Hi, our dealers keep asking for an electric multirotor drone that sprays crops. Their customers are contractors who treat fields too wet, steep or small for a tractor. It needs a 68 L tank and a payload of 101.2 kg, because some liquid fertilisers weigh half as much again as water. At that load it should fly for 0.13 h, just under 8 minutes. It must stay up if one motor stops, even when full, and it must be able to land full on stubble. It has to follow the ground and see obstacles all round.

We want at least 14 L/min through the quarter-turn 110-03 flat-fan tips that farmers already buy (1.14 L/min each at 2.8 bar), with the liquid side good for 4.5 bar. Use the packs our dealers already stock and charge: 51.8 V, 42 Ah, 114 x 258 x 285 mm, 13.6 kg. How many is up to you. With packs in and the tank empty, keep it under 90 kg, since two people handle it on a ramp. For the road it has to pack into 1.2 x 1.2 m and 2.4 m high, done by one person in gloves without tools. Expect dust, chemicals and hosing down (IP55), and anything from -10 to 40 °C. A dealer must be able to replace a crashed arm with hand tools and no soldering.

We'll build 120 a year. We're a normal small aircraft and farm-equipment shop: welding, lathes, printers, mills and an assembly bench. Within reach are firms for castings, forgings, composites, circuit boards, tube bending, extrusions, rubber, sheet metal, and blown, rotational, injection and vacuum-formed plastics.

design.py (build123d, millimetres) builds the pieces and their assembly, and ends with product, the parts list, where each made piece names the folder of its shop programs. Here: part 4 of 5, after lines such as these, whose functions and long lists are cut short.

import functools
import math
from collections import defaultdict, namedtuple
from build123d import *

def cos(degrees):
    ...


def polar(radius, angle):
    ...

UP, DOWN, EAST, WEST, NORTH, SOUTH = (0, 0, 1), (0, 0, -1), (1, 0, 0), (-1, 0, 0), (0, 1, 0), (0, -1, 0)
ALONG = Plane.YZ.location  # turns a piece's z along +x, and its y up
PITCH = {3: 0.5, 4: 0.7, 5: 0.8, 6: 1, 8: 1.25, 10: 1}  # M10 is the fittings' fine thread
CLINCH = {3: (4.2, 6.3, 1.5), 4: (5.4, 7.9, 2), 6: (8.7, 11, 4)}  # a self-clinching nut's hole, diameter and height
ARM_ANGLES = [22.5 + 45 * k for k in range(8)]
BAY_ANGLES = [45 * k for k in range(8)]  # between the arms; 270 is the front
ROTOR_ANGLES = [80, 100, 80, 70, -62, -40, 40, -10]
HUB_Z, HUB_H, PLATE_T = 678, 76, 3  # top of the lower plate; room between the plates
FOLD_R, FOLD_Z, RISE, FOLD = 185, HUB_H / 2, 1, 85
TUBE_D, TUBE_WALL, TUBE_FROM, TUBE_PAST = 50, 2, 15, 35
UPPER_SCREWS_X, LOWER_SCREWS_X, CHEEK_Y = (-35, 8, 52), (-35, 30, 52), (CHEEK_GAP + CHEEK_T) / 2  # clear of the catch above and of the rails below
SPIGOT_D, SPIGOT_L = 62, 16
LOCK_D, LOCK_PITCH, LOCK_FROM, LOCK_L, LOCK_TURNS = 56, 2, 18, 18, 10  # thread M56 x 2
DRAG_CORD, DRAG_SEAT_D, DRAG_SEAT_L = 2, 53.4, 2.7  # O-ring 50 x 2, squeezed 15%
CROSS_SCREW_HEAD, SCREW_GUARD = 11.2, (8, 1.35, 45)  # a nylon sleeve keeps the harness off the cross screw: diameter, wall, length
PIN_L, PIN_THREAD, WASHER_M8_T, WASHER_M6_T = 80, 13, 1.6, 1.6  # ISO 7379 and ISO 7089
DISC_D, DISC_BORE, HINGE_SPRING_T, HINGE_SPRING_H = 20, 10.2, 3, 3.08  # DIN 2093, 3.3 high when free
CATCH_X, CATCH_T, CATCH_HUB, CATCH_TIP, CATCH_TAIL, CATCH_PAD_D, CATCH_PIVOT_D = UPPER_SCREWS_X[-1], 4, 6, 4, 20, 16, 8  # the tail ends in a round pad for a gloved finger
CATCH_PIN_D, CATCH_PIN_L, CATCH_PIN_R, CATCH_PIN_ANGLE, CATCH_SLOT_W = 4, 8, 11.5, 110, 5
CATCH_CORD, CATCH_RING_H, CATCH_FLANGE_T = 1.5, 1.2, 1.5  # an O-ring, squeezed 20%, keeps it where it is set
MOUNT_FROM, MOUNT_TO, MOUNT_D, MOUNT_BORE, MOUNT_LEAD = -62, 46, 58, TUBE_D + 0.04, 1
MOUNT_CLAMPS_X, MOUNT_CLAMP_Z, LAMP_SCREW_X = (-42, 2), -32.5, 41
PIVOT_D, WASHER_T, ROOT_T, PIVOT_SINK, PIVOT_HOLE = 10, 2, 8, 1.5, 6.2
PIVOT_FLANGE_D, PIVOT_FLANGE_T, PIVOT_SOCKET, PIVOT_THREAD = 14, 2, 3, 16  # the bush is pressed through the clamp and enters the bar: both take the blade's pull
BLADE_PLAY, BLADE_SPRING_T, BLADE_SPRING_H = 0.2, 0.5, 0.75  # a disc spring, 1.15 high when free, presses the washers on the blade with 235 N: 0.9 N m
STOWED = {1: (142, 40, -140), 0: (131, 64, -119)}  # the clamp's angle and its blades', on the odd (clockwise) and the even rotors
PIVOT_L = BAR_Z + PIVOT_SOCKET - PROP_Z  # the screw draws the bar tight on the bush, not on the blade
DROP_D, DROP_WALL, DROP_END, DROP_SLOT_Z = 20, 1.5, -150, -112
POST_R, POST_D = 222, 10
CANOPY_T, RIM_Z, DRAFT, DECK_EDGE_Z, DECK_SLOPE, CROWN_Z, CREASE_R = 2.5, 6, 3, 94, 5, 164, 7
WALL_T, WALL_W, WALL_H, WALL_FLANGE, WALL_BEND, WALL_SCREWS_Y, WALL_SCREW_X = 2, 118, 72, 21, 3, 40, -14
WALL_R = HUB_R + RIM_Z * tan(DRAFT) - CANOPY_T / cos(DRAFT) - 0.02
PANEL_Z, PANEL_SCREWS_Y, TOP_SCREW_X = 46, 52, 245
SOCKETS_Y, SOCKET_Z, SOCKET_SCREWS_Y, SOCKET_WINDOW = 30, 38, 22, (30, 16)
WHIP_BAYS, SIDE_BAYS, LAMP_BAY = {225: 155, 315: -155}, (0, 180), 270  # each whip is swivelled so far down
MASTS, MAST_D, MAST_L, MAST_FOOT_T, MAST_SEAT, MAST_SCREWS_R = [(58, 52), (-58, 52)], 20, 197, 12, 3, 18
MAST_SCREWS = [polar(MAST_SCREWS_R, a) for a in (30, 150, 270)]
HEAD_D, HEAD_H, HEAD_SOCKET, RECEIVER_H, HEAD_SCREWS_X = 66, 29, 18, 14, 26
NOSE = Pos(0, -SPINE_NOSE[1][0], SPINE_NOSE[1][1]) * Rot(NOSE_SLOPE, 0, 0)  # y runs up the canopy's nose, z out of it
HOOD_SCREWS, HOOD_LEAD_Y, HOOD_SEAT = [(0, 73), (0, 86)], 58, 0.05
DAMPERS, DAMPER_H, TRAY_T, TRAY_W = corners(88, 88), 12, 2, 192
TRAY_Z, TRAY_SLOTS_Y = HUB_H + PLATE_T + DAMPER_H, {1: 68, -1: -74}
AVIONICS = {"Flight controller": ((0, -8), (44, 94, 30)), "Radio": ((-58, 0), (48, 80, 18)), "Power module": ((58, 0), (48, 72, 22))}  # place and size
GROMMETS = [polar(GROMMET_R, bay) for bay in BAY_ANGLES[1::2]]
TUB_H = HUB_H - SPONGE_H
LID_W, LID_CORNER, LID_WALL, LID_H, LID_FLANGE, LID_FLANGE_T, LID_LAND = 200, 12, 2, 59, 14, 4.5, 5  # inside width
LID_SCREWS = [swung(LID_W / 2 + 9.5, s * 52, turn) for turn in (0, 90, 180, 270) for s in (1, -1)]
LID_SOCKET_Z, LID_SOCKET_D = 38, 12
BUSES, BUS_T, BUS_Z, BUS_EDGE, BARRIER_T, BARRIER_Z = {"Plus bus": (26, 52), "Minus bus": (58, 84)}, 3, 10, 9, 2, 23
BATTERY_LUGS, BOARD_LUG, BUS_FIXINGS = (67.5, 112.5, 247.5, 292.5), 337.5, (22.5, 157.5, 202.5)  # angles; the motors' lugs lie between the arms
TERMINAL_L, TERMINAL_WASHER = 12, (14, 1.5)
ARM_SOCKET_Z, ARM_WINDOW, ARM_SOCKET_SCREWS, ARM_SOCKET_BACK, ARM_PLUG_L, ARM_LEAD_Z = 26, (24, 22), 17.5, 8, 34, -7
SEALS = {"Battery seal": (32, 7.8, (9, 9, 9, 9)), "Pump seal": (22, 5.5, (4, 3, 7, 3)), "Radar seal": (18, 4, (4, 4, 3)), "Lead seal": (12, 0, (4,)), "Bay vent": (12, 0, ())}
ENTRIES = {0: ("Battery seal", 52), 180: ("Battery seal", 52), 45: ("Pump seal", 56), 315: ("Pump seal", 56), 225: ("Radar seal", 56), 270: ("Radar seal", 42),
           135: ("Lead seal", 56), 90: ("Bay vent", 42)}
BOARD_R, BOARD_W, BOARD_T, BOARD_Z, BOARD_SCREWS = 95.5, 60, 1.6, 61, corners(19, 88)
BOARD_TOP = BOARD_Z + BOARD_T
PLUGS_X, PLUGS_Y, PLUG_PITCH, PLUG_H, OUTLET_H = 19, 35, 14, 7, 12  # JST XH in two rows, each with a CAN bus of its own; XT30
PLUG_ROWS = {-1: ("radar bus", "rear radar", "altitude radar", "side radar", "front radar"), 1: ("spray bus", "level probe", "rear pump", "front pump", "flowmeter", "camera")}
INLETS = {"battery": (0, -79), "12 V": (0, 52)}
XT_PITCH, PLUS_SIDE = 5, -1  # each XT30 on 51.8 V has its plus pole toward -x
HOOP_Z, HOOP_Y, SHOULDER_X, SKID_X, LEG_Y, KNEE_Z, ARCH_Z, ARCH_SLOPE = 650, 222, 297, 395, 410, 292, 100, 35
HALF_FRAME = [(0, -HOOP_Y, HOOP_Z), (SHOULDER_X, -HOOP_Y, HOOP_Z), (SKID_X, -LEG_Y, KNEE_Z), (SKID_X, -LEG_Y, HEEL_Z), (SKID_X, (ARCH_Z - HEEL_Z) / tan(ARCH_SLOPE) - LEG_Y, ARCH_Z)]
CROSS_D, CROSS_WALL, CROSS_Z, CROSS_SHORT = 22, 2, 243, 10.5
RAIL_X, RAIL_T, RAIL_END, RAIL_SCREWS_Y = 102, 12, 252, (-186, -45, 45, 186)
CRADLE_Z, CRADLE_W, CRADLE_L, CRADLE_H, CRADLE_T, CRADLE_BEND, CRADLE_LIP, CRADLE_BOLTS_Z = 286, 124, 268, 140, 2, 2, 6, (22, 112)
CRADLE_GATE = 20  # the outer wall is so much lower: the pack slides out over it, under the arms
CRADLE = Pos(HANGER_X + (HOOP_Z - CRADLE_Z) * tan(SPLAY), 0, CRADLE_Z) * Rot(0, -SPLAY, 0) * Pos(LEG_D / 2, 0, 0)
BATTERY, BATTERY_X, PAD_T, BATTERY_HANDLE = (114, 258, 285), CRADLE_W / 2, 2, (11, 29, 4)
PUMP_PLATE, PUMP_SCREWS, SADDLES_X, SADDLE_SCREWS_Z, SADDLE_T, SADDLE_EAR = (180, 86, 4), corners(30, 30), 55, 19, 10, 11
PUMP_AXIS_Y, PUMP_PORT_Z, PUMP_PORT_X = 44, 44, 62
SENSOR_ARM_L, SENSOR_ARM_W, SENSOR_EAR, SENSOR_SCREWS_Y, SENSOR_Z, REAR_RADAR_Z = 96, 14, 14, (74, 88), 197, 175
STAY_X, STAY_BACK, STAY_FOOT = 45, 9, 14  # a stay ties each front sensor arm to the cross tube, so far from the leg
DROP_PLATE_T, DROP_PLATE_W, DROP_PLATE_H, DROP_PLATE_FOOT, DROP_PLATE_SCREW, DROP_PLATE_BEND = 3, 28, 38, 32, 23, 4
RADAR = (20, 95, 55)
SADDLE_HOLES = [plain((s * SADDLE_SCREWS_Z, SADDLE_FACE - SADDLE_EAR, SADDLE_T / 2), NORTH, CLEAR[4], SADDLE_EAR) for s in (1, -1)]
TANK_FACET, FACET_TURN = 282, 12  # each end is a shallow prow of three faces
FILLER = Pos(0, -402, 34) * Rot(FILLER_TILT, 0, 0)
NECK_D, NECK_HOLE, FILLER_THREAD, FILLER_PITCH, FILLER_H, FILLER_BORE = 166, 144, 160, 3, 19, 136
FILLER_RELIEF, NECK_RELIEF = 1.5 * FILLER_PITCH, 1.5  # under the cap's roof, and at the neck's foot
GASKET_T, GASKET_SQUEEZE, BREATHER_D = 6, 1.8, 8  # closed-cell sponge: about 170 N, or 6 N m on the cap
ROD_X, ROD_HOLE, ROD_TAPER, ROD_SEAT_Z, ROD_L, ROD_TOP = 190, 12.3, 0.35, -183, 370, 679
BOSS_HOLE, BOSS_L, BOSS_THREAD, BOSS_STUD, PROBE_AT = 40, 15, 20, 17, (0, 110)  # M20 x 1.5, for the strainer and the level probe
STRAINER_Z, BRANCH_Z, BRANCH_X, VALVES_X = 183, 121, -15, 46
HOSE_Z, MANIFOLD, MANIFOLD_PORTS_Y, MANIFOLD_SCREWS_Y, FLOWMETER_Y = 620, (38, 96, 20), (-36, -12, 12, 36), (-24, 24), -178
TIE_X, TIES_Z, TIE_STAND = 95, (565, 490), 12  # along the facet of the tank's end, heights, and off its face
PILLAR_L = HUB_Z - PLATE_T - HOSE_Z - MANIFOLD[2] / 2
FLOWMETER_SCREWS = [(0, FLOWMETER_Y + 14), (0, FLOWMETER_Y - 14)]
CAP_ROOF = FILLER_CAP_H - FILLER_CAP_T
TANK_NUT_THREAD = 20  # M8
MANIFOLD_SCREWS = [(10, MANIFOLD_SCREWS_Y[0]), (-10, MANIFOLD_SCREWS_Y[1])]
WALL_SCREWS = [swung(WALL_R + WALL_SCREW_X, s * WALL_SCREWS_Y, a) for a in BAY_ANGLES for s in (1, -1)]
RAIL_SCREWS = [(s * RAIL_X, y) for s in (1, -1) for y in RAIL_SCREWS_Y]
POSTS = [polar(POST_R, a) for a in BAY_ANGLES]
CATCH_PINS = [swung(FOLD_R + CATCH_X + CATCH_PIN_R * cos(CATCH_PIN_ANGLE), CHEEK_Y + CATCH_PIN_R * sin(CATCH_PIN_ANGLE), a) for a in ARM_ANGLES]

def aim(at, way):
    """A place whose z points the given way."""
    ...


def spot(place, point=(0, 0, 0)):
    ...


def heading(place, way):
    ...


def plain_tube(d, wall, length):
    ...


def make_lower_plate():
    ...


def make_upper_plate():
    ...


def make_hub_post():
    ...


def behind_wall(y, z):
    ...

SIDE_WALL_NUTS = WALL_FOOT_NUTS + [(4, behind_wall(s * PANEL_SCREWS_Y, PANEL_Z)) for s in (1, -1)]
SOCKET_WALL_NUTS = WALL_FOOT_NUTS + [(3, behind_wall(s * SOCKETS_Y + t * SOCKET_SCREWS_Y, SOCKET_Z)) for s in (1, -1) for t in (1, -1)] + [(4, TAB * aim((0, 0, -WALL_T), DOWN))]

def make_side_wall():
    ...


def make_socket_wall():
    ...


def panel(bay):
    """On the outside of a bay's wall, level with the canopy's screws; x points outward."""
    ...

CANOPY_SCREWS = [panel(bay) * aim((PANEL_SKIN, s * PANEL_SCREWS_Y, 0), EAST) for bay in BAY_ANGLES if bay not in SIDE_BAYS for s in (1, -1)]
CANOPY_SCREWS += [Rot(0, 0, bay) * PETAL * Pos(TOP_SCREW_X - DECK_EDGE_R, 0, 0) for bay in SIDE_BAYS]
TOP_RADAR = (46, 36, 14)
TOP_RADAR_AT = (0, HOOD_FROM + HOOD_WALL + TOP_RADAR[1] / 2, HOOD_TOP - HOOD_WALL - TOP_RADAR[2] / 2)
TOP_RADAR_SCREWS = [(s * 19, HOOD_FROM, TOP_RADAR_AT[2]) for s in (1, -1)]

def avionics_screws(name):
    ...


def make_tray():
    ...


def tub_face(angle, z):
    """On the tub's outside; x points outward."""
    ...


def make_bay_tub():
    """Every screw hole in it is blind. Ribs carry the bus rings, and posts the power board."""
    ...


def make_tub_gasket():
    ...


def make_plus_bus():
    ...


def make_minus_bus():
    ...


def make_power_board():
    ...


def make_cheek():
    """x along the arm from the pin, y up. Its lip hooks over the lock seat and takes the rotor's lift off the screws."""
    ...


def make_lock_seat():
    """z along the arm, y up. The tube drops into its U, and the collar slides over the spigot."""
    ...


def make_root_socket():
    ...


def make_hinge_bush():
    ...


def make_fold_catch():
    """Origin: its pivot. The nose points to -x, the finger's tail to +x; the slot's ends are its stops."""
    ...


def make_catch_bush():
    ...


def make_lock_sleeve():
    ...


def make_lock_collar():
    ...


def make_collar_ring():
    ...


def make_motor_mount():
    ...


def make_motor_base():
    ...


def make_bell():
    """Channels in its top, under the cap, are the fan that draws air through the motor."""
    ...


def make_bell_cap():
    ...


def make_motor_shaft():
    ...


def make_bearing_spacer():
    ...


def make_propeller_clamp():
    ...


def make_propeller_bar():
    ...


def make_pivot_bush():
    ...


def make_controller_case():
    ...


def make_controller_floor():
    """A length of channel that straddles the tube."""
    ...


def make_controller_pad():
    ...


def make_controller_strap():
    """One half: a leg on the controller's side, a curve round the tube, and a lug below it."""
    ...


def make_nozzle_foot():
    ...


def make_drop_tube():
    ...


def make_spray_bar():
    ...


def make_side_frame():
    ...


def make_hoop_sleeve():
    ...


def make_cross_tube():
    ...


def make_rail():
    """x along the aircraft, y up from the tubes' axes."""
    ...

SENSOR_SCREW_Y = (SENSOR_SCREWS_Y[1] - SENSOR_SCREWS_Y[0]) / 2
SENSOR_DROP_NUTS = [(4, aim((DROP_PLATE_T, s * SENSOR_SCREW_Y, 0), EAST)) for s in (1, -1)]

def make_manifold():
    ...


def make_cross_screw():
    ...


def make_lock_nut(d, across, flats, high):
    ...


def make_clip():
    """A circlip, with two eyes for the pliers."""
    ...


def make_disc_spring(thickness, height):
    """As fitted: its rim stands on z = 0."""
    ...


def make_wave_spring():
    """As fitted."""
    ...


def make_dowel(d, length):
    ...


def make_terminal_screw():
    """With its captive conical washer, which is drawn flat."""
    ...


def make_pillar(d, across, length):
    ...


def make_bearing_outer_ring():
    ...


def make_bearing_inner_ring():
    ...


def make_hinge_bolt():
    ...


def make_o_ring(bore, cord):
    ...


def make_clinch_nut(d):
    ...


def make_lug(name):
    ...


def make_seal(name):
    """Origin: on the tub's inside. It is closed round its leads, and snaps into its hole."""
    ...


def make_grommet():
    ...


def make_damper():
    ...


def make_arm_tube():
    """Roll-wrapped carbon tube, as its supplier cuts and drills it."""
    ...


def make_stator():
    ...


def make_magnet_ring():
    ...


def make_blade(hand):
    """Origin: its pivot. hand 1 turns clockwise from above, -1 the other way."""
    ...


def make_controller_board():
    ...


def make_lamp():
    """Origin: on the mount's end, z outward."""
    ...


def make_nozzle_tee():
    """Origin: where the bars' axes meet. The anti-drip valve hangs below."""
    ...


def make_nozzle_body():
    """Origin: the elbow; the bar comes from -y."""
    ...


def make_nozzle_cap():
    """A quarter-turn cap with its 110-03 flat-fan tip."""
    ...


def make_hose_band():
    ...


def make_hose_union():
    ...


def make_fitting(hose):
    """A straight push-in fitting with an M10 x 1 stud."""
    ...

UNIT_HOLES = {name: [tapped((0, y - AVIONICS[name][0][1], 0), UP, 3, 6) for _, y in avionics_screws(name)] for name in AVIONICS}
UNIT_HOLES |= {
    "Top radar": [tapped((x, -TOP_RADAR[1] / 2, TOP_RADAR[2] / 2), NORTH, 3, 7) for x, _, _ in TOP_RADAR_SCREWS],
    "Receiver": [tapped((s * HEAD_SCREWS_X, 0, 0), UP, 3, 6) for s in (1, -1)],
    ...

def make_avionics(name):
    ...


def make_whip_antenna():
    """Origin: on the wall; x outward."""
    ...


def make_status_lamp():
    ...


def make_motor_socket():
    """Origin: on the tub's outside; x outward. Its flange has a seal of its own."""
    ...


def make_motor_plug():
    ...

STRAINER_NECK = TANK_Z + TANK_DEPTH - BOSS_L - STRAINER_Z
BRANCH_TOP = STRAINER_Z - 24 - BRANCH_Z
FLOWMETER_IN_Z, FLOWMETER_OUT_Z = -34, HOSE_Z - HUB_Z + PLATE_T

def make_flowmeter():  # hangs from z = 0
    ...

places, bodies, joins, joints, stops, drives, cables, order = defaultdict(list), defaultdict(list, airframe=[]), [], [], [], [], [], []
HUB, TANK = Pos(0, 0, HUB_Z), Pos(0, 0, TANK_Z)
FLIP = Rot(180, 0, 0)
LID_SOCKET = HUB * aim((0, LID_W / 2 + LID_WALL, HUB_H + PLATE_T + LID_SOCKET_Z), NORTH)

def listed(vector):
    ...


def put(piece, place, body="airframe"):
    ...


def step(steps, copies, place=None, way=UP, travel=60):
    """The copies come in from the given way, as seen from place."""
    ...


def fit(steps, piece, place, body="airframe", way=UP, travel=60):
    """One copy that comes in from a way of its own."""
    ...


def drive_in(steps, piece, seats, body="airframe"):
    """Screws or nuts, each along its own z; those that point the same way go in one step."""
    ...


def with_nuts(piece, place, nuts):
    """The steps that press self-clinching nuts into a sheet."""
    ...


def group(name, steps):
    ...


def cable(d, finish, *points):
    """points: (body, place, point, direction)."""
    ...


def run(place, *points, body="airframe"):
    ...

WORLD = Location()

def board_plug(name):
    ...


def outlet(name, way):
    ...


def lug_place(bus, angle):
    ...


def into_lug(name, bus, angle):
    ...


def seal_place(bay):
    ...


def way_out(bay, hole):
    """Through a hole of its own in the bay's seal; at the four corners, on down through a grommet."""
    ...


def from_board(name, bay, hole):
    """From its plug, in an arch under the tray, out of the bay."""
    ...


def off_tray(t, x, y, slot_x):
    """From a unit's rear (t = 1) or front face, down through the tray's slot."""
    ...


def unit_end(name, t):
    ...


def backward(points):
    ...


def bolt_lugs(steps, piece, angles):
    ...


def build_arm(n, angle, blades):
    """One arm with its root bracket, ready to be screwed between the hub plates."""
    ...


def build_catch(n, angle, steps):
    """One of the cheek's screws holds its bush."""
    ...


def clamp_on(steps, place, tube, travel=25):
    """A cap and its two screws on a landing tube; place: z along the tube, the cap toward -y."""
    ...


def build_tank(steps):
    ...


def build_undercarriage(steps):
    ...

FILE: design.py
def build_plumbing(steps):
    for n, turn in ((1, 0), (2, 180)):
        tube, unit = Rot(0, 0, turn) * Pos(0, -LEG_Y, CROSS_Z), []
        foot = tube * Pos(0, CROSS_D / 2 + PUMP_PLATE[2], 0)
        fit(unit, "Pump plate", foot * Plane.XZ.location)
        pump = [put("Pump", foot), put("Pump rotor", foot, f"pump {n}")]
        step(unit, pump, foot, NORTH, 15)
        drive_in(unit, "Button screw M4x10", [foot * aim((x, -PUMP_PLATE[2], z), SOUTH) for x, z in PUMP_SCREWS])
        steps.append({"put": [group(f"pump {n}", unit)], "path": [listed(heading(foot, NORTH) * 6), [0, 0, -140]]})
        for s in (1, -1):
            saddle = tube * Pos(s * SADDLES_X, 0, 0) * Rot(0, 90, 0)
            joins.append([fit(steps, "Pump saddle", saddle * Pos(0, 0, -SADDLE_T / 2), way=SOUTH, travel=30), f"Cross tube-{n}", "clamp"])
            drive_in(steps, "Cap screw M4x16", [saddle * aim((*hole.at[:2], 0), SOUTH) for hole in SADDLE_HOLES])
        joints.append({"name": f"pump {n}", "type": "hinge", "on": "airframe", "moves": f"pump {n}", "at": listed(spot(foot, (0, PUMP_AXIS_Y, -30))), "axis": list(UP)})
        drives.append({"joint": f"pump {n}", "by": pump, "rated": 0.3, "peak": 0.5, "speed": 21000})  # 110 W at 3500 rpm
        # Suction from its valve; delivery up the tank's flank to the flowmeter.
        side, s = Rot(0, 0, turn), 1 if turn else -1
        cable(12, "white plastic", *run(side, ((VALVES_X + 14, 0, BRANCH_Z + 22), EAST), ((130, -8, BRANCH_Z + 24), (1, -0.2, 0.1)), ((272, -190, 215), (0, -1, 0.4))),
              *run(foot, ((130, PUMP_AXIS_Y, PUMP_PORT_Z), WEST), ((PUMP_PORT_X - 12, PUMP_AXIS_Y, PUMP_PORT_Z), WEST)))
        rise = [((-250, -345, 335), (-0.6, 0.1, 0.7)), ((-292, -250, 470), (0, 0.6, 0.8))] if n == 1 else [((245, 330, 330), (0.5, -0.5, 0.5)), ((288, 150, 430), (0, -1, 0.3)), ((288, -60, 500), (0, -1, 0.6))]
        inlet_z = HUB_Z - PLATE_T + FLOWMETER_IN_Z
        cable(12, "white plastic", *run(foot, ((12 - PUMP_PORT_X, PUMP_AXIS_Y, PUMP_PORT_Z), WEST), ((-120, PUMP_AXIS_Y, PUMP_PORT_Z), WEST)),
              *run(WORLD, *rise, ((s * 280, -152, 592), (-s * 0.4, 0, 1)), ((s * 200, -154, inlet_z), (-s, -0.1, 0)), ((s * 80, FLOWMETER_Y, inlet_z), (-s, 0, 0)), ((s * 36, FLOWMETER_Y, inlet_z), (-s, 0, 0))))
    cable(12, "white plastic", *run(WORLD, ((0, FLOWMETER_Y + 28, HOSE_Z), NORTH), ((0, -MANIFOLD[1] / 2 - 5, HOSE_Z), NORTH)))
    fit(steps, "Strainer", Pos(0, 0, STRAINER_Z), way=DOWN, travel=20)
    fit(steps, "Branch", Pos(0, 0, BRANCH_Z), way=DOWN, travel=15)
    for turn in (0, 180):
        fit(steps, "Valve", Rot(0, 0, turn) * Pos(VALVES_X, 0, BRANCH_Z), way=EAST, travel=15)

def build_sensors(steps, sides):
    """All but the side radars sit on arms that are clamped to the legs and point inward."""
    for unit, plug, s, t, z in (("Radar", "front radar", -1, -1, SENSOR_Z), ("Radar", "rear radar", 1, 1, REAR_RADAR_Z), ("Altitude radar", "altitude radar", -1, 1, SENSOR_Z), ("Camera", "camera", 1, -1, SENSOR_Z)):
        leg, side, bay = Pos(s * SKID_X, t * LEG_Y, z) * Rot(0, 0, 90 * s), sides[s < 0], t * (90 - 45 * s) % 360
        joins.append([fit(steps, "Sensor arm", leg * Pos(0, 0, -RAIL_T / 2), way=NORTH, travel=25), side, "clamp"])
        clamp_on(steps, leg, side)
        if t < 0:
            stay = Pos(s * (SKID_X - STAY_X), -LEG_Y, CROSS_Z) * Rot(0, 90, 0)
            fit(steps, "Sensor stay", stay * Pos(0, 0, -SADDLE_T / 2), way=NORTH, travel=30)
            joins.append([fit(steps, "Pump saddle", stay * Pos(0, 0, -SADDLE_T / 2), way=SOUTH, travel=30), "Cross tube-1", "clamp"])
            drive_in(steps, "Cap screw M4x20", [*(stay * aim((*hole.at[:2], 0), SOUTH) for hole in SADDLE_HOLES), leg * Pos(0, STAY_X, -RAIL_T / 2) * FLIP])
        face = Pos(s * (SKID_X - sum(SENSOR_SCREWS_Y) / 2), t * (LEG_Y + SENSOR_ARM_W / 2), z) * Rot(0, 0, 90 * t)
        step(steps, put(unit, face) if unit == "Radar" else group(f"drop for the {unit.lower()}", with_nuts("Sensor drop", face, SENSOR_DROP_NUTS)), face, EAST, 15)
        drive_in(steps, "Cap screw M4x20", [face * aim((-SENSOR_ARM_W, u * SENSOR_SCREW_Y, 0), WEST) for u in (1, -1)])
        end = [((12, 90, 34), DOWN), ((10, 58, 0), SOUTH), ((10, RADAR[1] / 2 - 7, 0), SOUTH)]
        if unit != "Radar":
            under = face * Pos(DROP_PLATE_SCREW, 0, -DROP_PLATE_H)
            fit(steps, unit, under, way=DOWN, travel=15)
            drive_in(steps, "Button screw M4x8", [under * Pos(0, u * SENSOR_SCREW_Y, DROP_PLATE_T) for u in (1, -1)])
            end = [((22, -24, 10), DOWN), ((22, -24, -DROP_PLATE_H), DOWN)]
        # Its lead comes out of the hub and down the inside of the leg; the camera's video lead, from the radio, runs beside it.
        down = [((s * 200, t * 180, 632), (s, t * 0.3, -0.2)), ((s * 283, t * 238, 596), (s * 0.4, t * 0.5, -1)), ((s * 362, t * 384, 320), (s * 0.25, t * 0.5, -1)), ((s * 318, t * 442, 258), (-s, t * 0.3, -0.3))]
        cable(4, "black rubber", *from_board(plug, bay, 0), *run(WORLD, *down), *run(face, *end))
        if unit == "Camera":
            beside = Pos(0, -4, 0)
            cable(3, "black rubber", *off_tray(-1, -38, unit_end("Radio", -1), -8), *run(HUB, ((40, -62, 76), (1, 0.2, -0.3))), *way_out(bay, 1), *run(beside, *down), *run(beside * face, *end))
    low, high = (Vector(-x, y, z) for x, y, z in (HALF_FRAME[2], HALF_FRAME[1]))
    front_leg = Plane(origin=low + (high - low) * 0.66, x_dir=(0, high.Z - low.Z, low.Y - high.Y), z_dir=high - low).location
    # The second side radar's lead branches off the rear radar's, just outside the hub.
    for turn, side, lead in ((0, sides[1], from_board("side radar", 225, 1) + run(WORLD, ((-200, -138, 650), (-1, -0.1, 0)))),
                             (180, sides[0], run(WORLD, ((200, 180, 632), (1, -0.1, 0.2))))):
        leg = Rot(0, 0, turn) * front_leg
        joins.append([fit(steps, "Side radar", leg, way=NORTH, travel=25), side, "clamp"])
        clamp_on(steps, leg, side)
        cable(4, "black rubber", *lead, *run(Rot(0, 0, turn), ((-290, -165, 652), (-1, -0.6, -0.3)), ((-332, -222, 606), (-0.4, -0.6, -0.8))), *run(leg, ((0, 30, 28), DOWN)))
    # Pumps, valves, level probe and flowmeter. A pump's supply and its signal lead are tied together down the tank's end.
    for t, pump, bay in ((-1, "front pump", 315), (1, "rear pump", 45)):
        ties = [Rot(0, 0, t * (90 - FACET_TURN)) * Pos(TANK_FACET + TIE_STAND, -t * TIE_X, z) * Rot(0, 0, -90) * Rot(0, 90 - 90 * t, 0) for z in TIES_Z]
        down, into = [((156, t * 200, 620), (0, t, 0)), ((155, t * 248, 611), (0, t, -0.6)), *((spot(tie), DOWN) for tie in ties)], ((10, t * 317, 280), (-0.3, t, -0.6))
        plug = aim((112, t * 283, 415), (-0.5, t * 0.13, -0.86))
        joins.extend([fit(steps, "Cable tie", tie, way=NORTH, travel=10), "Tank-1", "weld"] for tie in ties)  # hot-plate welds
        step(steps, put("Lead plug", plug), WORLD, (0, t, 0), 20)
        across = [((44, -40, 80), (0.6, 1, 0)), ((52, 20, 68), (0.1, 1, -0.3))] * (t > 0)
        cable(7, "black rubber", *outlet(pump, (1, 0, 0.3)), *run(HUB, *across), *way_out(bay, 2), *run(WORLD, *down), *run(plug, ((0, 0, -24), UP), ((0, 0, 24), UP)), *run(WORLD, into))
        cable(3, "black rubber", *from_board(pump, bay, 3), *run(Pos(-5.5, 0, 0), *down), *run(Pos(-11, 0, 6) * plug, ((0, 0, 0), UP)), *run(Pos(-7, 0, 0), into))
        cable(4, "black rubber", *run(Rot(0, 0, 90 + 90 * t), ((0, CROSS_D / 2 + PUMP_PLATE[2] - LEG_Y + PUMP_AXIS_Y + 33, 215), NORTH), ((40, -150, 150), (0.1, 1, -0.4)), ((VALVES_X, -17, BRANCH_Z - 30), NORTH)))
    cable(3, "black rubber", *from_board("level probe", 45, 1), *run(TANK, ((100, 140, 30), WEST), ((13.5, PROBE_AT[1], BOSS_L + 4), WEST)))
    cable(3, "black rubber", *from_board("flowmeter", 225, 2), *run(WORLD, ((-110, -140, 622), EAST), ((-20, FLOWMETER_Y + 12, 622), EAST)))


def battery_socket(bay, s):
    return HUB * panel(bay) * Pos(0, s * SOCKETS_Y, SOCKET_Z - PANEL_Z)


def build_tub():
    steps = []
    tub = fit(steps, "Bay tub", HUB)
    joins.append([fit(steps, "Tub gasket", HUB * Pos(0, 0, TUB_H), travel=5), tub, "glue"])
    for name, (_, outer) in BUSES.items():
        nuts = [(6, Pos(*polar(outer - BUS_EDGE, angle)) * FLIP) for angle in (*BAY_ANGLES, *BATTERY_LUGS, BOARD_LUG)]
        step(steps, group(name.lower(), with_nuts(name, HUB * Pos(0, 0, BUS_Z), nuts)), WORLD, UP, 75)
        drive_in(steps, "Tapping screw 2.9x9.5", [lug_place(name, angle) for angle in BUS_FIXINGS])
    for angle in ARM_ANGLES:
        face = HUB * tub_face(angle, ARM_SOCKET_Z)
        fit(steps, "Motor socket", face, way=EAST, travel=15)
        drive_in(steps, "Tapping screw 2.9x9.5", [face * aim((3, 0, s * ARM_SOCKET_SCREWS), EAST) for s in (1, -1)])
    bolt_lugs(steps, "Motor lug", BAY_ANGLES)
    bolt_lugs(steps, "Board lug", [BOARD_LUG])
    return group("tub", steps)


def build_hub():
    steps = []
    fit(steps, "Lower plate", HUB * Pos(0, 0, -PLATE_T))
    for x, y in GROMMETS:
        joins.append([fit(steps, "Grommet", HUB * Pos(x, y), travel=10), "Lower plate-1", "snap"])
    under = HUB * Pos(0, 0, -PLATE_T)
    step(steps, [put("Manifold pillar", under * Pos(x, y, -PILLAR_L)) for x, y in MANIFOLD_SCREWS], WORLD, DOWN, 10)
    fit(steps, "Flowmeter", under * Pos(0, FLOWMETER_Y), way=DOWN, travel=10)
    drive_in(steps, "Button screw M4x8", [HUB * Pos(x, y) for x, y in MANIFOLD_SCREWS + FLOWMETER_SCREWS])
    manifold = Pos(0, 0, HOSE_Z)
    fit(steps, "Manifold", manifold, way=DOWN, travel=10)
    drive_in(steps, "Button screw M4x30", [manifold * Pos(x, y, -MANIFOLD[2] / 2) * FLIP for x, y in MANIFOLD_SCREWS])
    drive_in(steps, "Arm fitting", [manifold * aim((s * MANIFOLD[0] / 2, y, 0), (s, 0, 0)) for s in (1, -1) for y in MANIFOLD_PORTS_Y])
    drive_in(steps, "Inlet fitting", [manifold * aim((0, -MANIFOLD[1] / 2, 0), SOUTH)])
    step(steps, [put("Hub post", HUB * Pos(x, y)) for x, y in POSTS], WORLD, UP, 10)
    drive_in(steps, "Button screw M4x10", [under * Pos(x, y) * FLIP for x, y in POSTS])
    step(steps, [put("Rail", Pos(s * RAIL_X - RAIL_T / 2, 0, HOOP_Z) * ALONG) for s in (1, -1)], WORLD, DOWN, 70)
    drive_in(steps, "Button screw M6x16", [HUB * Pos(x, y) for x, y in RAIL_SCREWS])
    step(steps, build_tub(), WORLD, UP, 80)
    drive_in(steps, "Tapping screw 2.9x9.5", [under * Pos(x, y) * FLIP for x, y in BOARD_SCREWS])

    for n, (angle, blades) in enumerate(zip(ARM_ANGLES, ROTOR_ANGLES), 1):
        step(steps, build_arm(n, angle, blades), WORLD, UP, 100)
        drive_in(steps, "Button screw M5x12", [under * Rot(0, 0, angle) * Pos(FOLD_R + x, s * CHEEK_Y) * FLIP for s in (1, -1) for x in LOWER_SCREWS_X])
        fit(steps, "Motor plug", HUB * tub_face(angle, ARM_SOCKET_Z), way=EAST, travel=20)
    top, lid = HUB * Pos(0, 0, HUB_H + PLATE_T), []
    plate = fit(lid, "Upper plate", HUB * Pos(0, 0, HUB_H))
    joins.extend([fit(lid, "Catch pin", HUB * Pos(x, y, HUB_H), travel=10), plate, "press"] for x, y in CATCH_PINS)
    step(lid, [put("Damper", top * Pos(x, y)) for x, y in DAMPERS], WORLD, UP, 12)
    drive_in(lid, "Lock nut M4", [HUB * Pos(x, y, HUB_H) * FLIP for x, y in DAMPERS])
    step(steps, group("upper plate", lid), WORLD, UP, 20)
    drive_in(steps, "Button screw M5x12", [top * Rot(0, 0, angle) * Pos(FOLD_R + x, s * CHEEK_Y) for angle in ARM_ANGLES for s in (1, -1) for x in UPPER_SCREWS_X if (s, x) != (1, CATCH_X)])
    for n, angle in enumerate(ARM_ANGLES, 1):
        build_catch(n, angle, steps)
    drive_in(steps, "Button screw M4x10", [top * Pos(x, y) for x, y in POSTS])
    for bay in BAY_ANGLES:
        foot = HUB * Rot(0, 0, bay) * Pos(WALL_R, 0, 0)
        wall = with_nuts("Socket wall", foot, SOCKET_WALL_NUTS) if bay in SIDE_BAYS else with_nuts("Side wall", foot, SIDE_WALL_NUTS)
        if bay in SIDE_BAYS:
            for s in (1, -1):
                fit(wall, "Battery socket", battery_socket(bay, s), way=EAST, travel=15)
                drive_in(wall, "Button screw M3x8", [battery_socket(bay, s) * aim((3, t * SOCKET_SCREWS_Y, 0), EAST) for t in (1, -1)])
        if bay == LAMP_BAY:
            fit(wall, "Status lamp", foot * behind_wall(0, PANEL_Z), travel=5)  # it shines through a hole in the canopy
        if bay in WHIP_BAYS:
            fit(wall, "Whip antenna", HUB * panel(bay) * Rot(WHIP_BAYS[bay], 0, 0), way=EAST, travel=12)
            fit(wall, "Antenna nut", foot * behind_wall(0, PANEL_Z), travel=8)
        step(steps, group(f"wall at {bay}", wall), foot, EAST, 40)
    drive_in(steps, "Button screw M4x8", [under * Pos(x, y) * FLIP for x, y in WALL_SCREWS])
    bolt_lugs(steps, "Cable lug", BATTERY_LUGS)  # through the hatch
    fit(steps, "Power board", HUB * Pos(0, 0, BOARD_Z), travel=40)
    drive_in(steps, "Tapping screw 2.9x9.5", [HUB * Pos(x, y, BOARD_TOP) for x, y in BOARD_SCREWS])
    x, y = INLETS["battery"]
    for bus, colour, s, rise in (("Plus bus", "red", 1, ((39, -34, 38), (0.3, -1, 0.2))), ("Minus bus", "black", -1, ((55, -42, 46), (-0.3, -1, 0.5)))):
        pole = x + s * PLUS_SIDE * XT_PITCH / 2
        cable(3.5, f"{colour} rubber", *backward(into_lug("Board lug", bus, BOARD_LUG)), *run(HUB, rise, ((44 - 2 * s, -70, 64), (-0.3, -0.5, 1)), ((pole + 17, y + 2 * s, BOARD_TOP + OUTLET_H + 13), WEST), ((pole, y, BOARD_TOP + OUTLET_H), DOWN)))
    return group("hub", steps)


def build_avionics(steps):
    """Once all the leads are in, the bay is shut."""
    for bay, (name, _) in ENTRIES.items():
        joins.append([fit(steps, name, seal_place(bay), travel=6), "Bay tub-1", "snap"])
    tray, deck = [], HUB * Pos(0, 0, TRAY_Z + TRAY_T)
    fit(tray, "Tray", HUB * Pos(0, 0, TRAY_Z))
    for name, (at, _) in AVIONICS.items():
        fit(tray, name, deck * Pos(*at), travel=10)
        drive_in(tray, "Button screw M3x6", [HUB * Pos(x, y, TRAY_Z) * FLIP for x, y in avionics_screws(name)])
    step(steps, group("avionics", tray), WORLD, UP, 15)
    drive_in(steps, "Button screw M4x6", [deck * Pos(x, y) for x, y in DAMPERS])
    cover, top = [], HUB * Pos(0, 0, HUB_H + PLATE_T)
    lid = fit(cover, "Bay lid", top)
    joins.append([fit(cover, "Lid gasket", top, way=DOWN, travel=5), lid, "glue"])
    fit(cover, "Canopy socket", LID_SOCKET, travel=12)
    fit(cover, "Socket nut", LID_SOCKET * Pos(0, 0, -LID_WALL) * FLIP, travel=10)
    step(steps, group("lid", cover), WORLD, UP, 65)
    drive_in(steps, "Button screw M4x8", [top * Pos(x, y, LID_FLANGE_T) for x, y in LID_SCREWS])
    fit(steps, "Canopy plug", LID_SOCKET, travel=10)

    # The board feeds the power module, which gives 12 V back to the board, and has outlets of their own for the radio and the flight controller.
    front, rear = ({name: unit_end(name, t) for name in AVIONICS} for t in (-1, 1))
    cable(5, "red rubber", *off_tray(-1, 70, front["Power module"], 36), *backward(outlet("power module", (1, -1, 0.4))))
    cable(4, "red rubber", *off_tray(1, 50, rear["Power module"], 28), *run(HUB, ((*INLETS["12 V"], BOARD_TOP + OUTLET_H), (-1, -0.6, -0.2))))
    cable(3, "red rubber", *run(HUB, ((40, rear["Power module"], TRAY_Z + 6), NORTH), ((22, 54, TRAY_Z + 6), WEST), ((-22, 54, TRAY_Z + 6), WEST), ((-40, rear["Radio"], TRAY_Z + 6), SOUTH)))
    for s, name in ((1, "Power module"), (-1, "Radio")):
        cable(3, "black rubber", *run(HUB, ((s * 42, front[name], TRAY_Z + 6), SOUTH), ((s * 26, -66, TRAY_Z + 6), (-s, -0.1, 0)), ((s * 10, front["Flight controller"], TRAY_Z + 6), NORTH)))
    for s, row in PLUG_ROWS.items():
        cable(3, "grey rubber", *off_tray(1, s * 6, rear["Flight controller"], s * 10), *run(HUB, ((s * 15, 52, 82), (s * 0.3, -1, 0))), *backward(board_plug(row[0])))
    cable(5, "grey rubber", *run(HUB, ((0, rear["Flight controller"], TRAY_Z + 20), NORTH)), *run(LID_SOCKET, ((0, 0, -10), UP)))
    # The antennas' and the status lamp's leads leave by the front seal.
    for hole, (bay, x) in enumerate(zip(WHIP_BAYS, (-34, -28))):
        s = math.copysign(1, cos(bay))
        cable(4, "black rubber", *off_tray(-1, x - 26, front["Radio"], x), *run(HUB, ((-42 + 5 * hole, -68, 66), (-0.1, 0.2, -1)), ((-18, -66, 44), EAST)), *way_out(270, hole),
              *run(HUB * Rot(0, 0, bay), ((*polar(124, -s * 22.5), 60), (*polar(s, 90 - s * 22.5), 0.15)), ((150, -s * 8, 65), (1, s * 0.2, 0)), ((POST_R, -s * 10, 56), (1, 0, -0.2))),
              *backward(run(HUB * panel(bay), ((-7, 0, 0), WEST))))
    cable(3, "black rubber", *off_tray(-1, 4, front["Flight controller"], 18), *run(HUB, ((36, -72, 60), (0.1, 0.3, -1)), ((16, -66, 40), WEST)), *way_out(270, 2),
          *run(HUB, ((9, -POST_R, 44), SOUTH)), *backward(run(HUB * panel(LAMP_BAY), ((-WALL_T - 12, 0, 0), WEST))))


def to_canopy_plug(x):
    """Over the lid, and through a loop that lets the canopy be lifted to reach the plug."""
    return run(HUB, ((x, 96, 144), NORTH), ((x, 134, 108), (0, 0.4, -1)), ((0.7 * x, 160, 85), NORTH), ((0.3 * x, 178, 101), UP)) + run(LID_SOCKET, ((0, 0, 58), DOWN), ((0, 0, 38), DOWN))


def build_canopy(steps):
    cover = []
    fit(cover, "Canopy", HUB)
    plate = fit(cover, "Mast plate", HUB * Pos(0, 0, CROWN_Z - CANOPY_T - TRAY_T), way=DOWN, travel=20)
    for x, y in MASTS:
        crown = HUB * Pos(x, y, CROWN_Z)
        head = crown * Pos(0, 0, MAST_SEAT + MAST_L - HEAD_SOCKET)
        foot = fit(cover, "Mast foot", crown, travel=10)
        drive_in(cover, "Button screw M3x10", [crown * Pos(u, v, -CANOPY_T - TRAY_T) * FLIP for u, v in MAST_SCREWS])
        joins.append([fit(cover, "Cable bush", crown * Pos(0, 0, -CANOPY_T - TRAY_T), way=DOWN, travel=10), plate, "press"])
        mast = fit(cover, "Mast", crown * Pos(0, 0, MAST_SEAT), travel=15)
        joins.extend([[mast, foot, "glue"], [fit(cover, "Mast head", head, travel=25), mast, "glue"]])
        fit(cover, "Receiver", head * Pos(0, 0, HEAD_H), travel=10)
        drive_in(cover, "Button screw M3x8", [head * Pos(s * HEAD_SCREWS_X, 0, HEAD_H - 4) * FLIP for s in (1, -1)])
        cable(4, "black rubber", *run(head, ((0, 0, HEAD_H), DOWN)), *run(crown, ((0, 0, -6), DOWN)), *run(HUB, ((0.72 * x, y + 6, 143), (-x, 25, 0))), *to_canopy_plug(math.copysign(13, x)))
    hood = []
    fit(hood, "Radar hood", HUB)
    fit(hood, "Top radar", HUB * Pos(TOP_RADAR_AT) * Pos(0, 0, -TOP_RADAR[2] / 2), way=DOWN, travel=40)
    drive_in(hood, "Button screw M3x8", [HUB * aim(at, SOUTH) for at in TOP_RADAR_SCREWS])
    step(cover, group("top radar", hood), WORLD, UP, 30)
    drive_in(cover, "Tapping screw 2.9x9.5", [HUB * NOSE * Pos(x, y, -CANOPY_T) * FLIP for x, y in HOOD_SCREWS])
    step(steps, group("canopy", cover), WORLD, UP, 180)
    drive_in(steps, "Button screw M4x8", [HUB * place for place in CANOPY_SCREWS])
    cable(3, "black rubber", *run(HUB, ((0, TOP_RADAR_AT[1] + TOP_RADAR[1] / 2, TOP_RADAR_AT[2] - 2), (0, 1, -1))), *run(HUB * NOSE, ((0, HOOD_LEAD_Y, -1), DOWN)),
          *run(HUB, ((0, -186, 106), NORTH), ((0, -135, 130), (0, 1, 0.7)), ((0, -92, 144), NORTH)), *to_canopy_plug(18))


def build_supply(steps):
    for bay in SIDE_BAYS:
        side = Rot(0, 0, bay)
        pack = side * CRADLE * Pos(BATTERY_X, 0, CRADLE_T + PAD_T)
        battery = put("Battery", pack)
        steps.append({"put": [battery], "path": [listed(heading(pack, UP) * (CRADLE_H - CRADLE_GATE - PAD_T)), listed(heading(pack, EAST) * 150)]})
        joins.append([battery, f"Battery pad-{1 + bay // 180}", "rests"])
        strap = put("Battery strap", side * CRADLE)
        steps.append({"put": [strap], "in_place": "tied"})
        joins.extend([strap, other, "tie"] for other in (battery, f"Cradle floor-{1 + bay // 180}"))
        for s in (1, -1):
            wall, angle = battery_socket(bay, s), bay + s * BATTERY_LUGS[0]
            fit(steps, "Battery plug", wall, way=EAST, travel=20)
            for t, bus, colour, arch in ((-1, "Plus bus", "red", ((36.5, s * 17.5, 56), (-1, s * 0.4, 0))), (1, "Minus bus", "black", ((44, s * 39, 56.5), (-1, s * 0.9, -0.05)))):
                cable(9, "black rubber", *run(wall, ((65, 5 * t, 0), EAST)), *run(side, ((385, s * SOCKETS_Y + 5 * t, 665), DOWN)), *run(pack, ((-32, s * SOCKETS_Y + 5 * t, BATTERY[2]), (-0.3, 0, -1))))
                hole = {(-1, 1): 0, (1, 1): 1, (1, -1): 2, (-1, -1): 3}[s, t]
                cable(9, f"{colour} rubber", *run(wall, ((-10, 6 * t, 0), WEST)), *run(HUB * side, ((205, s * 16, 48 + 5.5 * t), (-1, -s * 0.3, 0.15))), *backward(way_out(bay, hole)),
                      *run(HUB * side, arch), *into_lug("Cable lug", bus, angle))


def build_all():
    steps = []
    sides = build_undercarriage(steps)
    build_tank(steps)
    build_plumbing(steps)
    build_sensors(steps, sides)
    build_avionics(steps)
    build_canopy(steps)
    build_supply(steps)
    joins.append([fit(steps, "Filler basket", TANK * FILLER, travel=85), "Filler neck-1", "rests"])
    lid, seat = [], TANK * FILLER * Pos(0, 0, FILLER_H + GASKET_T - GASKET_SQUEEZE - CAP_ROOF)
    cap = fit(lid, "Filler cap", seat)
    joins.append([fit(lid, "Breather", seat * Pos(0, 0, CAP_ROOF), travel=20), cap, "snap"])
    fit(lid, "Filler gasket", seat * Pos(0, 0, CAP_ROOF - GASKET_T), way=DOWN, travel=25)
    step(steps, group("filler cap", lid), seat, UP, 25)
    order.extend(steps)


# ================================================================ the list of pieces
BLACK, OLIVE, POWDERED = "#1c1e22 anodised", "#8f8a5e anodised", "#1c1e22 paint"
DARK, WHITE, STEEL = "#26292e plastic", "#f1f2f3 plastic", "stainless steel"
AL, SHEET, EXTRUDED = "aluminium 6061-T6", "aluminium 5052-H32", "aluminium 6063-T6"


def thread(d, pitch, start, end, male=False):
    return {"male": male, "d": d, "pitch": pitch, "from": listed(start), "to": listed(end)}


def threads(holes):
    return [thread(h.thread, h.thread - h.d if h.thread == 6 else PITCH[h.thread], h.at, Vector(h.at) + Vector(h.along) * h.thread_depth) for h in holes if h.thread]


def made(material, finish, **more):
    return {"material": material, "finish": finish, **more}


def bought(name, finish, grams, **more):
    return {"bought": name, "finish": finish, "grams": grams, **more}


def unit(name, what, finish, grams):
    return bought(what, finish, grams, threads=threads(UNIT_HOLES[name]))


MOTOR = "frameless outer-rotor motor 11118, 95 rpm/V, 51.8 V, 150 A peak"
PUMP = "brushless motor with driver and diaphragm pump head, 51.8 V 110 W, 8 L/min, 4.5 bar"
NOZZLE = "elbow nozzle body with quarter-turn cap and 110-03 flat-fan tip"
ARM_PLUG = "keyed, latching connector, IP67: two poles of 150 A and two signal pins"
CANOPY_PLUG = "keyed M12 x 1 connector, 8 poles, IP67"
PLUG = "anti-spark battery connector with moulded-in leads, two poles, 250 A, IP55 when mated"
PIECES = {
    **{name: made(AL, BLACK) for name in ("Lower plate", "Upper plate", "Mast foot", "Mast head", "Collar ring", "Motor base", "Bell", "Bell cap", "Propeller clamp", "Propeller bar",
                                          "Controller case", "Nozzle foot", "Rail", "Clamp cap", "Sensor arm", "Sensor stay", "Pump saddle", "Fold catch")},
    **{name: made(AL, POWDERED) for name in ("Side frame", "Cross tube", "Battery hanger")},
    **{name: made(SHEET, POWDERED) for name in ("Cradle wall", "Cradle floor")},
    **{name: made(SHEET, BLACK) for name in ("Side wall", "Socket wall", "Mast plate", "Tray", "Controller strap", "Sensor drop", "Pump plate")},
    **{name: made(EXTRUDED, BLACK) for name in ("Motor mount", "Controller floor", "Drop tube", "Spray bar", "Mast", "Tank sleeve")},
    **{name: made(AL, OLIVE) for name in ("Cheek", "Root socket", "Lock seat")},
    **{name: made("stainless steel 303", STEEL) for name in ("Motor shaft", "Catch bush")},
    "Pivot bush": made("stainless steel 303", STEEL, threads=[thread(6, 1, (0, 0, PIVOT_L), (0, 0, PIVOT_L - PIVOT_THREAD))]),
    "Lock sleeve": made(AL, BLACK, threads=[thread(LOCK_D, LOCK_PITCH, (0, 0, LOCK_L), (0, 0, 0), True)]),
    "Lock collar": made(AL, BLACK, threads=[thread(LOCK_D, LOCK_PITCH, (0, 0, SPIGOT_L + 1), (0, 0, LOCK_FROM + LOCK_L))]),
    "Hinge bush": made("phosphor bronze", "phosphor bronze"),
    **{name: made(AL, "aluminium") for name in ("Hub post", "Hoop sleeve", "Bearing spacer")},
    "Tank nut": made(AL, "aluminium", threads=[thread(8, 1.25, (0, 0, 0), (0, 0, -TANK_NUT_THREAD))]),
    "Canopy": made("ASA", WHITE),
    **{name: made("PA12", DARK) for name in ("Radar hood", "Bay tub", "Bay lid")},
    **{name: made("copper", "#c9ccd0 tin") for name in BUSES},
    "Power board": made("FR4", "green"),
    "Tank": made("HDPE", WHITE),
    "Filler neck": made("HDPE", WHITE, threads=[thread(FILLER_THREAD, FILLER_PITCH, (0, 0, FILLER_H), (0, 0, NECK_RELIEF), True)]),
    "Filler cap": made("HDPE", DARK, threads=[thread(FILLER_THREAD, FILLER_PITCH, (0, 0, 0), (0, 0, CAP_ROOF))]),
    **{name: made("rubber EPDM", "black rubber") for name in ("Controller pad", "Battery pad", "Battery buffer")},
    **{name: made("foam", "black rubber") for name in ("Filler gasket", "Tub gasket", "Lid gasket")},  # closed-cell EPDM sponge
    "Tank boss": made("HDPE", DARK),
    "Tank spacer": made("acetal (POM)", WHITE),
    "Manifold": made("acetal (POM)", DARK),
    "Arm tube": bought("roll-wrapped carbon fibre tube 50 x 46, ground to h9, cut and drilled", "#22252a plastic", 625, material="carbon fibre"),
    "Stator": bought(MOTOR, "copper", 560),
    "Magnet ring": bought(MOTOR, POWDERED, 302),
    "Blade CW": bought("carbon fibre folding blade 41 x 13.5 in, clockwise", "#45484e plastic", 150, material="carbon fibre"),
    "Blade CCW": bought("carbon fibre folding blade 41 x 13.5 in, anticlockwise", "#45484e plastic", 150, material="carbon fibre"),
    "Controller board": bought("sensorless field-oriented motor driver board, 61 V, 200 A peak, isolated PWM input", "#1d5c38 plastic", 110),
    "Lamp": bought("LED position lamp for 50 mm tube, 12 V 2 W", "#e6eaff plastic", 35, threads=[thread(3, 0.5, (s * TUBE_D / 2, 0, LAMP_SCREW_X - MOUNT_TO), (s * 18, 0, LAMP_SCREW_X - MOUNT_TO)) for s in (1, -1)]),
    "Nozzle tee": bought("nozzle tee with 8 mm push-in inlet and anti-drip diaphragm valve", DARK, 35),
    "Nozzle body": bought(NOZZLE, DARK, 11),
    "Nozzle cap": bought(NOZZLE, "#1c64c8 plastic", 10),
    "Ear clamp": bought("stepless ear clamp 21", "brass", 3),
    "Hose band": bought("tube clip 50 with hose loop", DARK, 6, material="PA6"),
    "Hose union": bought("push-in union with check valve, 8 mm", DARK, 7),
    "Hinge bolt": bought("shoulder screw ISO 7379, 10 x 80, M8", "blackened steel", 62, material="alloy steel 42CrMo4", threads=[thread(8, 1.25, (0, 0, -PIN_L), (0, 0, -PIN_L - PIN_THREAD), True)]),
    **{f"Washer M{d}": {"bought": f"ISO7089 M{d}"} for d in (6, 8)},
    **{f"Clinch nut M{d}": {"bought": f"CLINCH M{d}"} for d in CLINCH},
    "Bearing outer ring": {"bought": "BEARING 6002"},
    "Bearing inner ring": {"bought": "BEARING 6002"},
    "Shaft clip": bought("circlip DIN 471, 15 x 1", "blackened steel", 0.7, material="spring steel", flexible=True),
    "Wave spring": bought("wave spring for a 32 mm bearing, 31.4 x 26.5 x 0.4, 3 high when free, 90 N at 2", STEEL, 0.7, material="spring steel", flexible=True),
    "Blade spring": bought("disc spring DIN 2093 C 20, 20 x 10.2 x 0.5, 1.15 high when free, zinc flake", "zinc steel", 0.9, material="spring steel", flexible=True),
    "Hinge spring": bought("two nested disc springs DIN 2093, 20 x 10.2 x 1.5, zinc flake", "zinc steel", 5.5, material="spring steel"),
    "Screw guard": bought("nylon spacer sleeve 8 x 5.3 x 45", WHITE, 1.4, material="PA6"),
    "Catch pin": {"bought": f"ISO2338 {CATCH_PIN_D}x{CATCH_PIN_L}"},
    "Catch ring": {"bought": f"ORING {CATCH_PIVOT_D}x{CATCH_CORD}"},
    "Saddle washer": bought("saddle washer M8 for 30 mm tube", "aluminium", 3, material=AL),
    "Drag ring": {"bought": "ORING 50x2"},
    "Blade washer": {"bought": "NYLON M10", "finish": DARK},
    "Cross screw M5x60": {"bought": "ISO10642 M5x60"},
    "Tapping screw 2.9x9.5": {"bought": "TAPPING 2.9x9.5"},
    "Tie rod": {"bought": f"ROD M8x{ROD_L}"},
    **{f"Lock nut M{d}": {"bought": f"ISO10511 M{d}"} for d in (3, 4, 6, 8)},
    "Antenna nut": {"bought": "ISO4035 M6x0.75"},
    "Cradle sleeve": bought("spacer sleeve 10 x 6.4 x 30", "aluminium", 4, material=AL),
    "Socket nut": {"bought": "ISO4035 M12x1"},
    "Cable lug": bought("tubular cable lug 25 mm2, M6, bent 90 degrees", "copper", 9, material="copper"),
    "Motor lug": bought("tubular cable lug 6 mm2, M6, bent 90 degrees", "copper", 4, material="copper"),
    "Board lug": bought("tubular cable lug 2.5 mm2, M6, bent 90 degrees", "copper", 3, material="copper"),
    "Terminal screw": bought("socket screw M6 x 12 with captive conical spring washer", "zinc steel", 6, material="alloy steel 42CrMo4",
                             threads=[thread(6, 1, (0, 0, 0), (0, 0, TERMINAL_WASHER[1] - TERMINAL_L), True)]),
    **{name: bought(f"split cable seal for a {hole} mm hole, IP65, leads of {', '.join(map(str, leads))} mm" if leads else f"snap-in membrane vent for a {hole} mm hole, IP66",
                    "black rubber", round(hole**2 / 150), material="rubber EPDM") for name, (hole, _, leads) in SEALS.items()},
    "Battery strap": bought("polyester strap 25 mm with cam buckle, 2.5 kN", DARK, 55, material="fabric"),
    "Cable tie": bought("weld-on polyethylene mount with a 4.8 mm cable tie", DARK, 2, material="HDPE"),
    "Lead plug": bought("in-line connector, two poles, 15 A, IP67", DARK, 18),

    "Canopy socket": bought(CANOPY_PLUG, STEEL, 14, threads=[thread(LID_SOCKET_D, 1, (0, 0, 0), (0, 0, -10), True)]),
    "Canopy plug": bought(CANOPY_PLUG, DARK, 16),
    "Breather": bought("duckbill vent valve for an 8 mm hole", "black rubber", 1, material="rubber EPDM"),
    "Boss seal": {"bought": "ORING 20x2"},
    "Manifold pillar": bought("hexagon spacer M4 x 45, tapped through", "aluminium", 5, threads=[thread(4, 0.7, (0, 0, 0), (0, 0, PILLAR_L))]),
    "Damper": bought("rubber bobbin mount 12 x 12, M4 male and female", "black rubber", 4, threads=[thread(4, 0.7, (0, 0, 0), (0, 0, -10), True), thread(4, 0.7, (0, 0, DAMPER_H), (0, 0, DAMPER_H - 5))]),
    "Grommet": bought("rubber grommet 24 x 20", "black rubber", 2, material="rubber EPDM"),
    "Cable bush": bought("sleeved rubber cable grommet 10 x 6", "black rubber", 1, material="rubber EPDM"),
    "Tube plug": bought("ribbed tube plug for 30 x 1.5", DARK, 3, material="LDPE", flexible=True),
    "Arm fitting": bought("push-in fitting M10 x 1, 8 mm", "#1c64c8 plastic", 9, threads=[thread(10, 1, (0, 0, 0), (0, 0, -6), True)]),
    "Inlet fitting": bought("push-in fitting M10 x 1, 12 mm", "#1c64c8 plastic", 16, threads=[thread(10, 1, (0, 0, 0), (0, 0, -6), True)]),
    "Flight controller": unit("Flight controller", "flight controller with triple IMU and barometer, eight PWM outputs, three CAN ports, 5 V 3 W", "#e8761c plastic", 110),
    "Radio": unit("Radio", "2.4 GHz data and video radio with Ethernet input, 12 V 8 W", "aluminium", 110),
    "Power module": unit("Power module", "power module, 60 V to 12 V 8 A, 12 V 1 A and 5 V 5 A, each with its own current limit", DARK, 130),
    "Receiver": unit("Receiver", "RTK satellite receiver with antenna and compass, 5 V 1 W, CAN", DARK, 55),
    "Top radar": unit("Top radar", "upward radar module, 5 V 2 W, CAN", DARK, 35),
    "Radar": unit("Radar", "obstacle radar, 100 degrees wide, 12 V 3 W, CAN", "#474b52 plastic", 120),
    "Altitude radar": unit("Altitude radar", "terrain radar, 12 V 2 W, CAN", "#474b52 plastic", 100),
    "Side radar": unit("Side radar", "side radar with tube saddle, 100 degrees wide, 12 V 2 W, CAN", DARK, 70),
    "Camera": unit("Camera", "1080p Ethernet camera with lamps and tilt bracket, 12 V 6 W", DARK, 190),
    "Flowmeter": unit("Flowmeter", "electronic flowmeter, two inlets, 0.5 to 20 L/min, 12 V, CAN", DARK, 170),
    "Pump": unit("Pump", PUMP, DARK, 620),
    "Pump rotor": bought(PUMP, "steel", 180),
    "Whip antenna": bought("2.4 GHz elbow whip antenna, M6 x 0.75 bulkhead", DARK, 18, threads=[thread(6, 0.75, (0, 0, 0), (-7, 0, 0), True)]),
    "Status lamp": bought("rear-mounted LED panel lamp M6 x 0.75, 5 V", DARK, 2, threads=[thread(6, 0.75, (0, 0, 0), (0, 0, -WALL_T), True)]),
    "Battery": bought("lithium-polymer battery 14S 51.8 V 42 Ah, with protection and thermistor", "#c3c8c9 plastic", 13550),
    "Battery socket": bought(PLUG, "#b3262a plastic", 45),
    "Motor socket": bought(ARM_PLUG, DARK, 26),
    "Motor plug": bought(ARM_PLUG, DARK, 22),
    "Battery plug": bought(PLUG, "#7d838c plastic", 45),
    "Strainer": bought("suction strainer, 50 mesh", "#e2661f plastic", 70, threads=[thread(BOSS_THREAD, 1.5, (0, 0, STRAINER_NECK), (0, 0, STRAINER_NECK + BOSS_STUD), True), thread(16, 1.5, (BRANCH_X, 0, -24), (BRANCH_X, 0, -12))]),
    "Branch": bought("brass tee M16 x 1.5", "brass", 110, threads=[thread(16, 1.5, (BRANCH_X, 0, BRANCH_TOP), (BRANCH_X, 0, BRANCH_TOP + 10), True), *(thread(16, 1.5, (s * 27, 0, 0), (s * 36, 0, 0), True) for s in (1, -1))]),
    "Valve": bought("solenoid valve with 12 mm push-in elbow, 12 V 5 W", DARK, 120, threads=[thread(16, 1.5, (27 - VALVES_X, 0, 0), (-8, 0, 0))]),
    "Level probe": bought("capacitive level probe M20 x 1.5, 12 V, CAN", DARK, 55, threads=[thread(BOSS_THREAD, 1.5, (0, 0, 0), (0, 0, -BOSS_STUD), True)]),
    "Filler basket": bought("filler strainer basket 136", WHITE, 45, material="PP"),
}


def all_rotors(turns):
    return {f"rotor {n}": (angle + STOWED[n % 2][0] - blades + 180) % 360 - 180 + 360 * turns * (-1) ** n for n, (angle, blades) in enumerate(zip(ARM_ANGLES, ROTOR_ANGLES), 1)}


def each_arm(joint, value, arms=range(1, 9)):
    return {joint.format(n): value for n in arms}


def stowed_blades():
    return {f"blade {n}{letter}": angle for n in range(1, 9) for letter, angle in zip("ab", STOWED[n % 2][1:])}


def copies(name, piece):
    return [place * piece for place in places[name]]


if __name__ == "__main__":
    build_all()
    assembly = Compound(children=[
        *copies("Side frame", make_side_frame()),  # Side frame
        *copies("Cross tube", make_cross_tube()),  # Cross tube
        *copies("Hoop sleeve", make_hoop_sleeve()),  # Hoop sleeve
        *copies("Lower plate", make_lower_plate()),  # Lower plate
        *copies("Grommet", make_grommet()),  # Grommet
        *copies("Manifold pillar", make_pillar(4, 7, PILLAR_L)),  # Manifold pillar
        *copies("Flowmeter", make_flowmeter()),  # Flowmeter
        *copies("Manifold", make_manifold()),  # Manifold
        *copies("Arm fitting", make_fitting(8)),  # Arm fitting
        *copies("Inlet fitting", make_fitting(12)),  # Inlet fitting
        *copies("Hub post", make_hub_post()),  # Hub post
        *copies("Rail", make_rail()),  # Rail
        *copies("Bay tub", make_bay_tub()),  # Bay tub
        *copies("Tub gasket", make_tub_gasket()),  # Tub gasket
        *copies("Plus bus", make_plus_bus()),  # Plus bus
        *copies("Minus bus", make_minus_bus()),  # Minus bus
        *copies("Clinch nut M6", make_clinch_nut(6)),  # Clinch nut M6
        *copies("Power board", make_power_board()),  # Power board
        *copies("Motor socket", make_motor_socket()),  # Motor socket
        *copies("Motor lug", make_lug("Motor lug")),  # Motor lug
        *copies("Board lug", make_lug("Board lug")),  # Board lug
        *copies("Cable lug", make_lug("Cable lug")),  # Cable lug
        *copies("Terminal screw", make_terminal_screw()),  # Terminal screw
        *copies("Root socket", make_root_socket()),  # Root socket
        *copies("Hinge bush", make_hinge_bush()),  # Hinge bush
        *copies("Arm tube", make_arm_tube()),  # Arm tube
        *copies("Screw guard", plain_tube(*SCREW_GUARD)),  # Screw guard
        *copies("Cross screw M5x60", make_cross_screw()),  # Cross screw M5x60
        *copies("Lock collar", make_lock_collar()),  # Lock collar
        *copies("Drag ring", make_o_ring(TUBE_D, DRAG_CORD)),  # Drag ring
        *copies("Collar ring", make_collar_ring()),  # Collar ring
        *copies("Cheek", make_cheek()),  # Cheek
        *copies("Hinge spring", make_disc_spring(HINGE_SPRING_T, HINGE_SPRING_H)),  # Hinge spring
        *copies("Hinge bolt", make_hinge_bolt()),  # Hinge bolt
        *copies("Washer M8", plain_tube(16, 3.8, WASHER_M8_T)),  # Washer M8
        *copies("Lock nut M8", make_lock_nut(8, 13, 6.8, 9.2)),  # Lock nut M8
        *copies("Lock seat", make_lock_seat()),  # Lock seat
        *copies("Lock sleeve", make_lock_sleeve()),  # Lock sleeve
        *copies("Hose band", make_hose_band()),  # Hose band
        *copies("Motor base", make_motor_base()),  # Motor base
        *copies("Bearing outer ring", make_bearing_outer_ring()),  # Bearing outer ring
        *copies("Bearing inner ring", make_bearing_inner_ring()),  # Bearing inner ring
        *copies("Bearing spacer", make_bearing_spacer()),  # Bearing spacer
        *copies("Wave spring", make_wave_spring()),  # Wave spring
        *copies("Stator", make_stator()),  # Stator
        *copies("Bell", make_bell()),  # Bell
        *copies("Motor shaft", make_motor_shaft()),  # Motor shaft
        *copies("Magnet ring", make_magnet_ring()),  # Magnet ring
        *copies("Shaft clip", make_clip()),  # Shaft clip
        *copies("Motor mount", make_motor_mount()),  # Motor mount
        *copies("Lamp", make_lamp()),  # Lamp
        *copies("Controller case", make_controller_case()),  # Controller case
        *copies("Controller board", make_controller_board()),  # Controller board
        *copies("Controller floor", make_controller_floor()),  # Controller floor
        *copies("Controller pad", make_controller_pad()),  # Controller pad
        *copies("Controller strap", make_controller_strap()),  # Controller strap
        *copies("Lock nut M3", make_lock_nut(3, 5.5, 2.4, 4)),  # Lock nut M3
        *copies("Nozzle foot", make_nozzle_foot()),  # Nozzle foot
        *copies("Drop tube", make_drop_tube()),  # Drop tube
        *copies("Ear clamp", plain_tube(DROP_D + 1.6, 0.8, 8)),  # Ear clamp
        *copies("Nozzle tee", make_nozzle_tee()),  # Nozzle tee
        *copies("Spray bar", make_spray_bar()),  # Spray bar
        *copies("Nozzle body", make_nozzle_body()),  # Nozzle body
        *copies("Nozzle cap", make_nozzle_cap()),  # Nozzle cap
        *copies("Hose union", make_hose_union()),  # Hose union
        *copies("Bell cap", make_bell_cap()),  # Bell cap
        *copies("Propeller clamp", make_propeller_clamp()),  # Propeller clamp
        *copies("Pivot bush", make_pivot_bush()),  # Pivot bush
        *copies("Blade spring", make_disc_spring(BLADE_SPRING_T, BLADE_SPRING_H)),  # Blade spring
        *copies("Blade washer", plain_tube(20, 4.75, WASHER_T)),  # Blade washer
        *copies("Blade CW", make_blade(1)),  # Blade CW
        *copies("Propeller bar", make_propeller_bar()),  # Propeller bar
        *copies("Blade CCW", make_blade(-1)),  # Blade CCW
        *copies("Motor plug", make_motor_plug()),  # Motor plug
        *copies("Upper plate", make_upper_plate()),  # Upper plate
        *copies("Catch pin", make_dowel(CATCH_PIN_D, CATCH_PIN_L)),  # Catch pin
        *copies("Fold catch", make_fold_catch()),  # Fold catch
        *copies("Catch ring", make_o_ring(CATCH_PIVOT_D, CATCH_CORD)),  # Catch ring
        *copies("Catch bush", make_catch_bush()),  # Catch bush
        *copies("Damper", make_damper()),  # Damper
        *copies("Lock nut M4", make_lock_nut(4, 7, 3.2, 5)),  # Lock nut M4
        *copies("Socket wall", make_socket_wall()),  # Socket wall
        *copies("Clinch nut M4", make_clinch_nut(4)),  # Clinch nut M4
        *copies("Clinch nut M3", make_clinch_nut(3)),  # Clinch nut M3
        *copies("Side wall", make_side_wall()),  # Side wall
        *copies("Whip antenna", make_whip_antenna()),  # Whip antenna
        *copies("Antenna nut", make_pillar(6, 10, 3)),  # Antenna nut
        *copies("Status lamp", make_status_lamp()),  # Status lamp
        *copies("Tray", make_tray()),  # Tray
        *copies("Flight controller", make_avionics("Flight controller")),  # Flight controller
        *copies("Radio", make_avionics("Radio")),  # Radio
        *copies("Power module", make_avionics("Power module")),  # Power module
        *copies("Battery seal", make_seal("Battery seal")),  # Battery seal
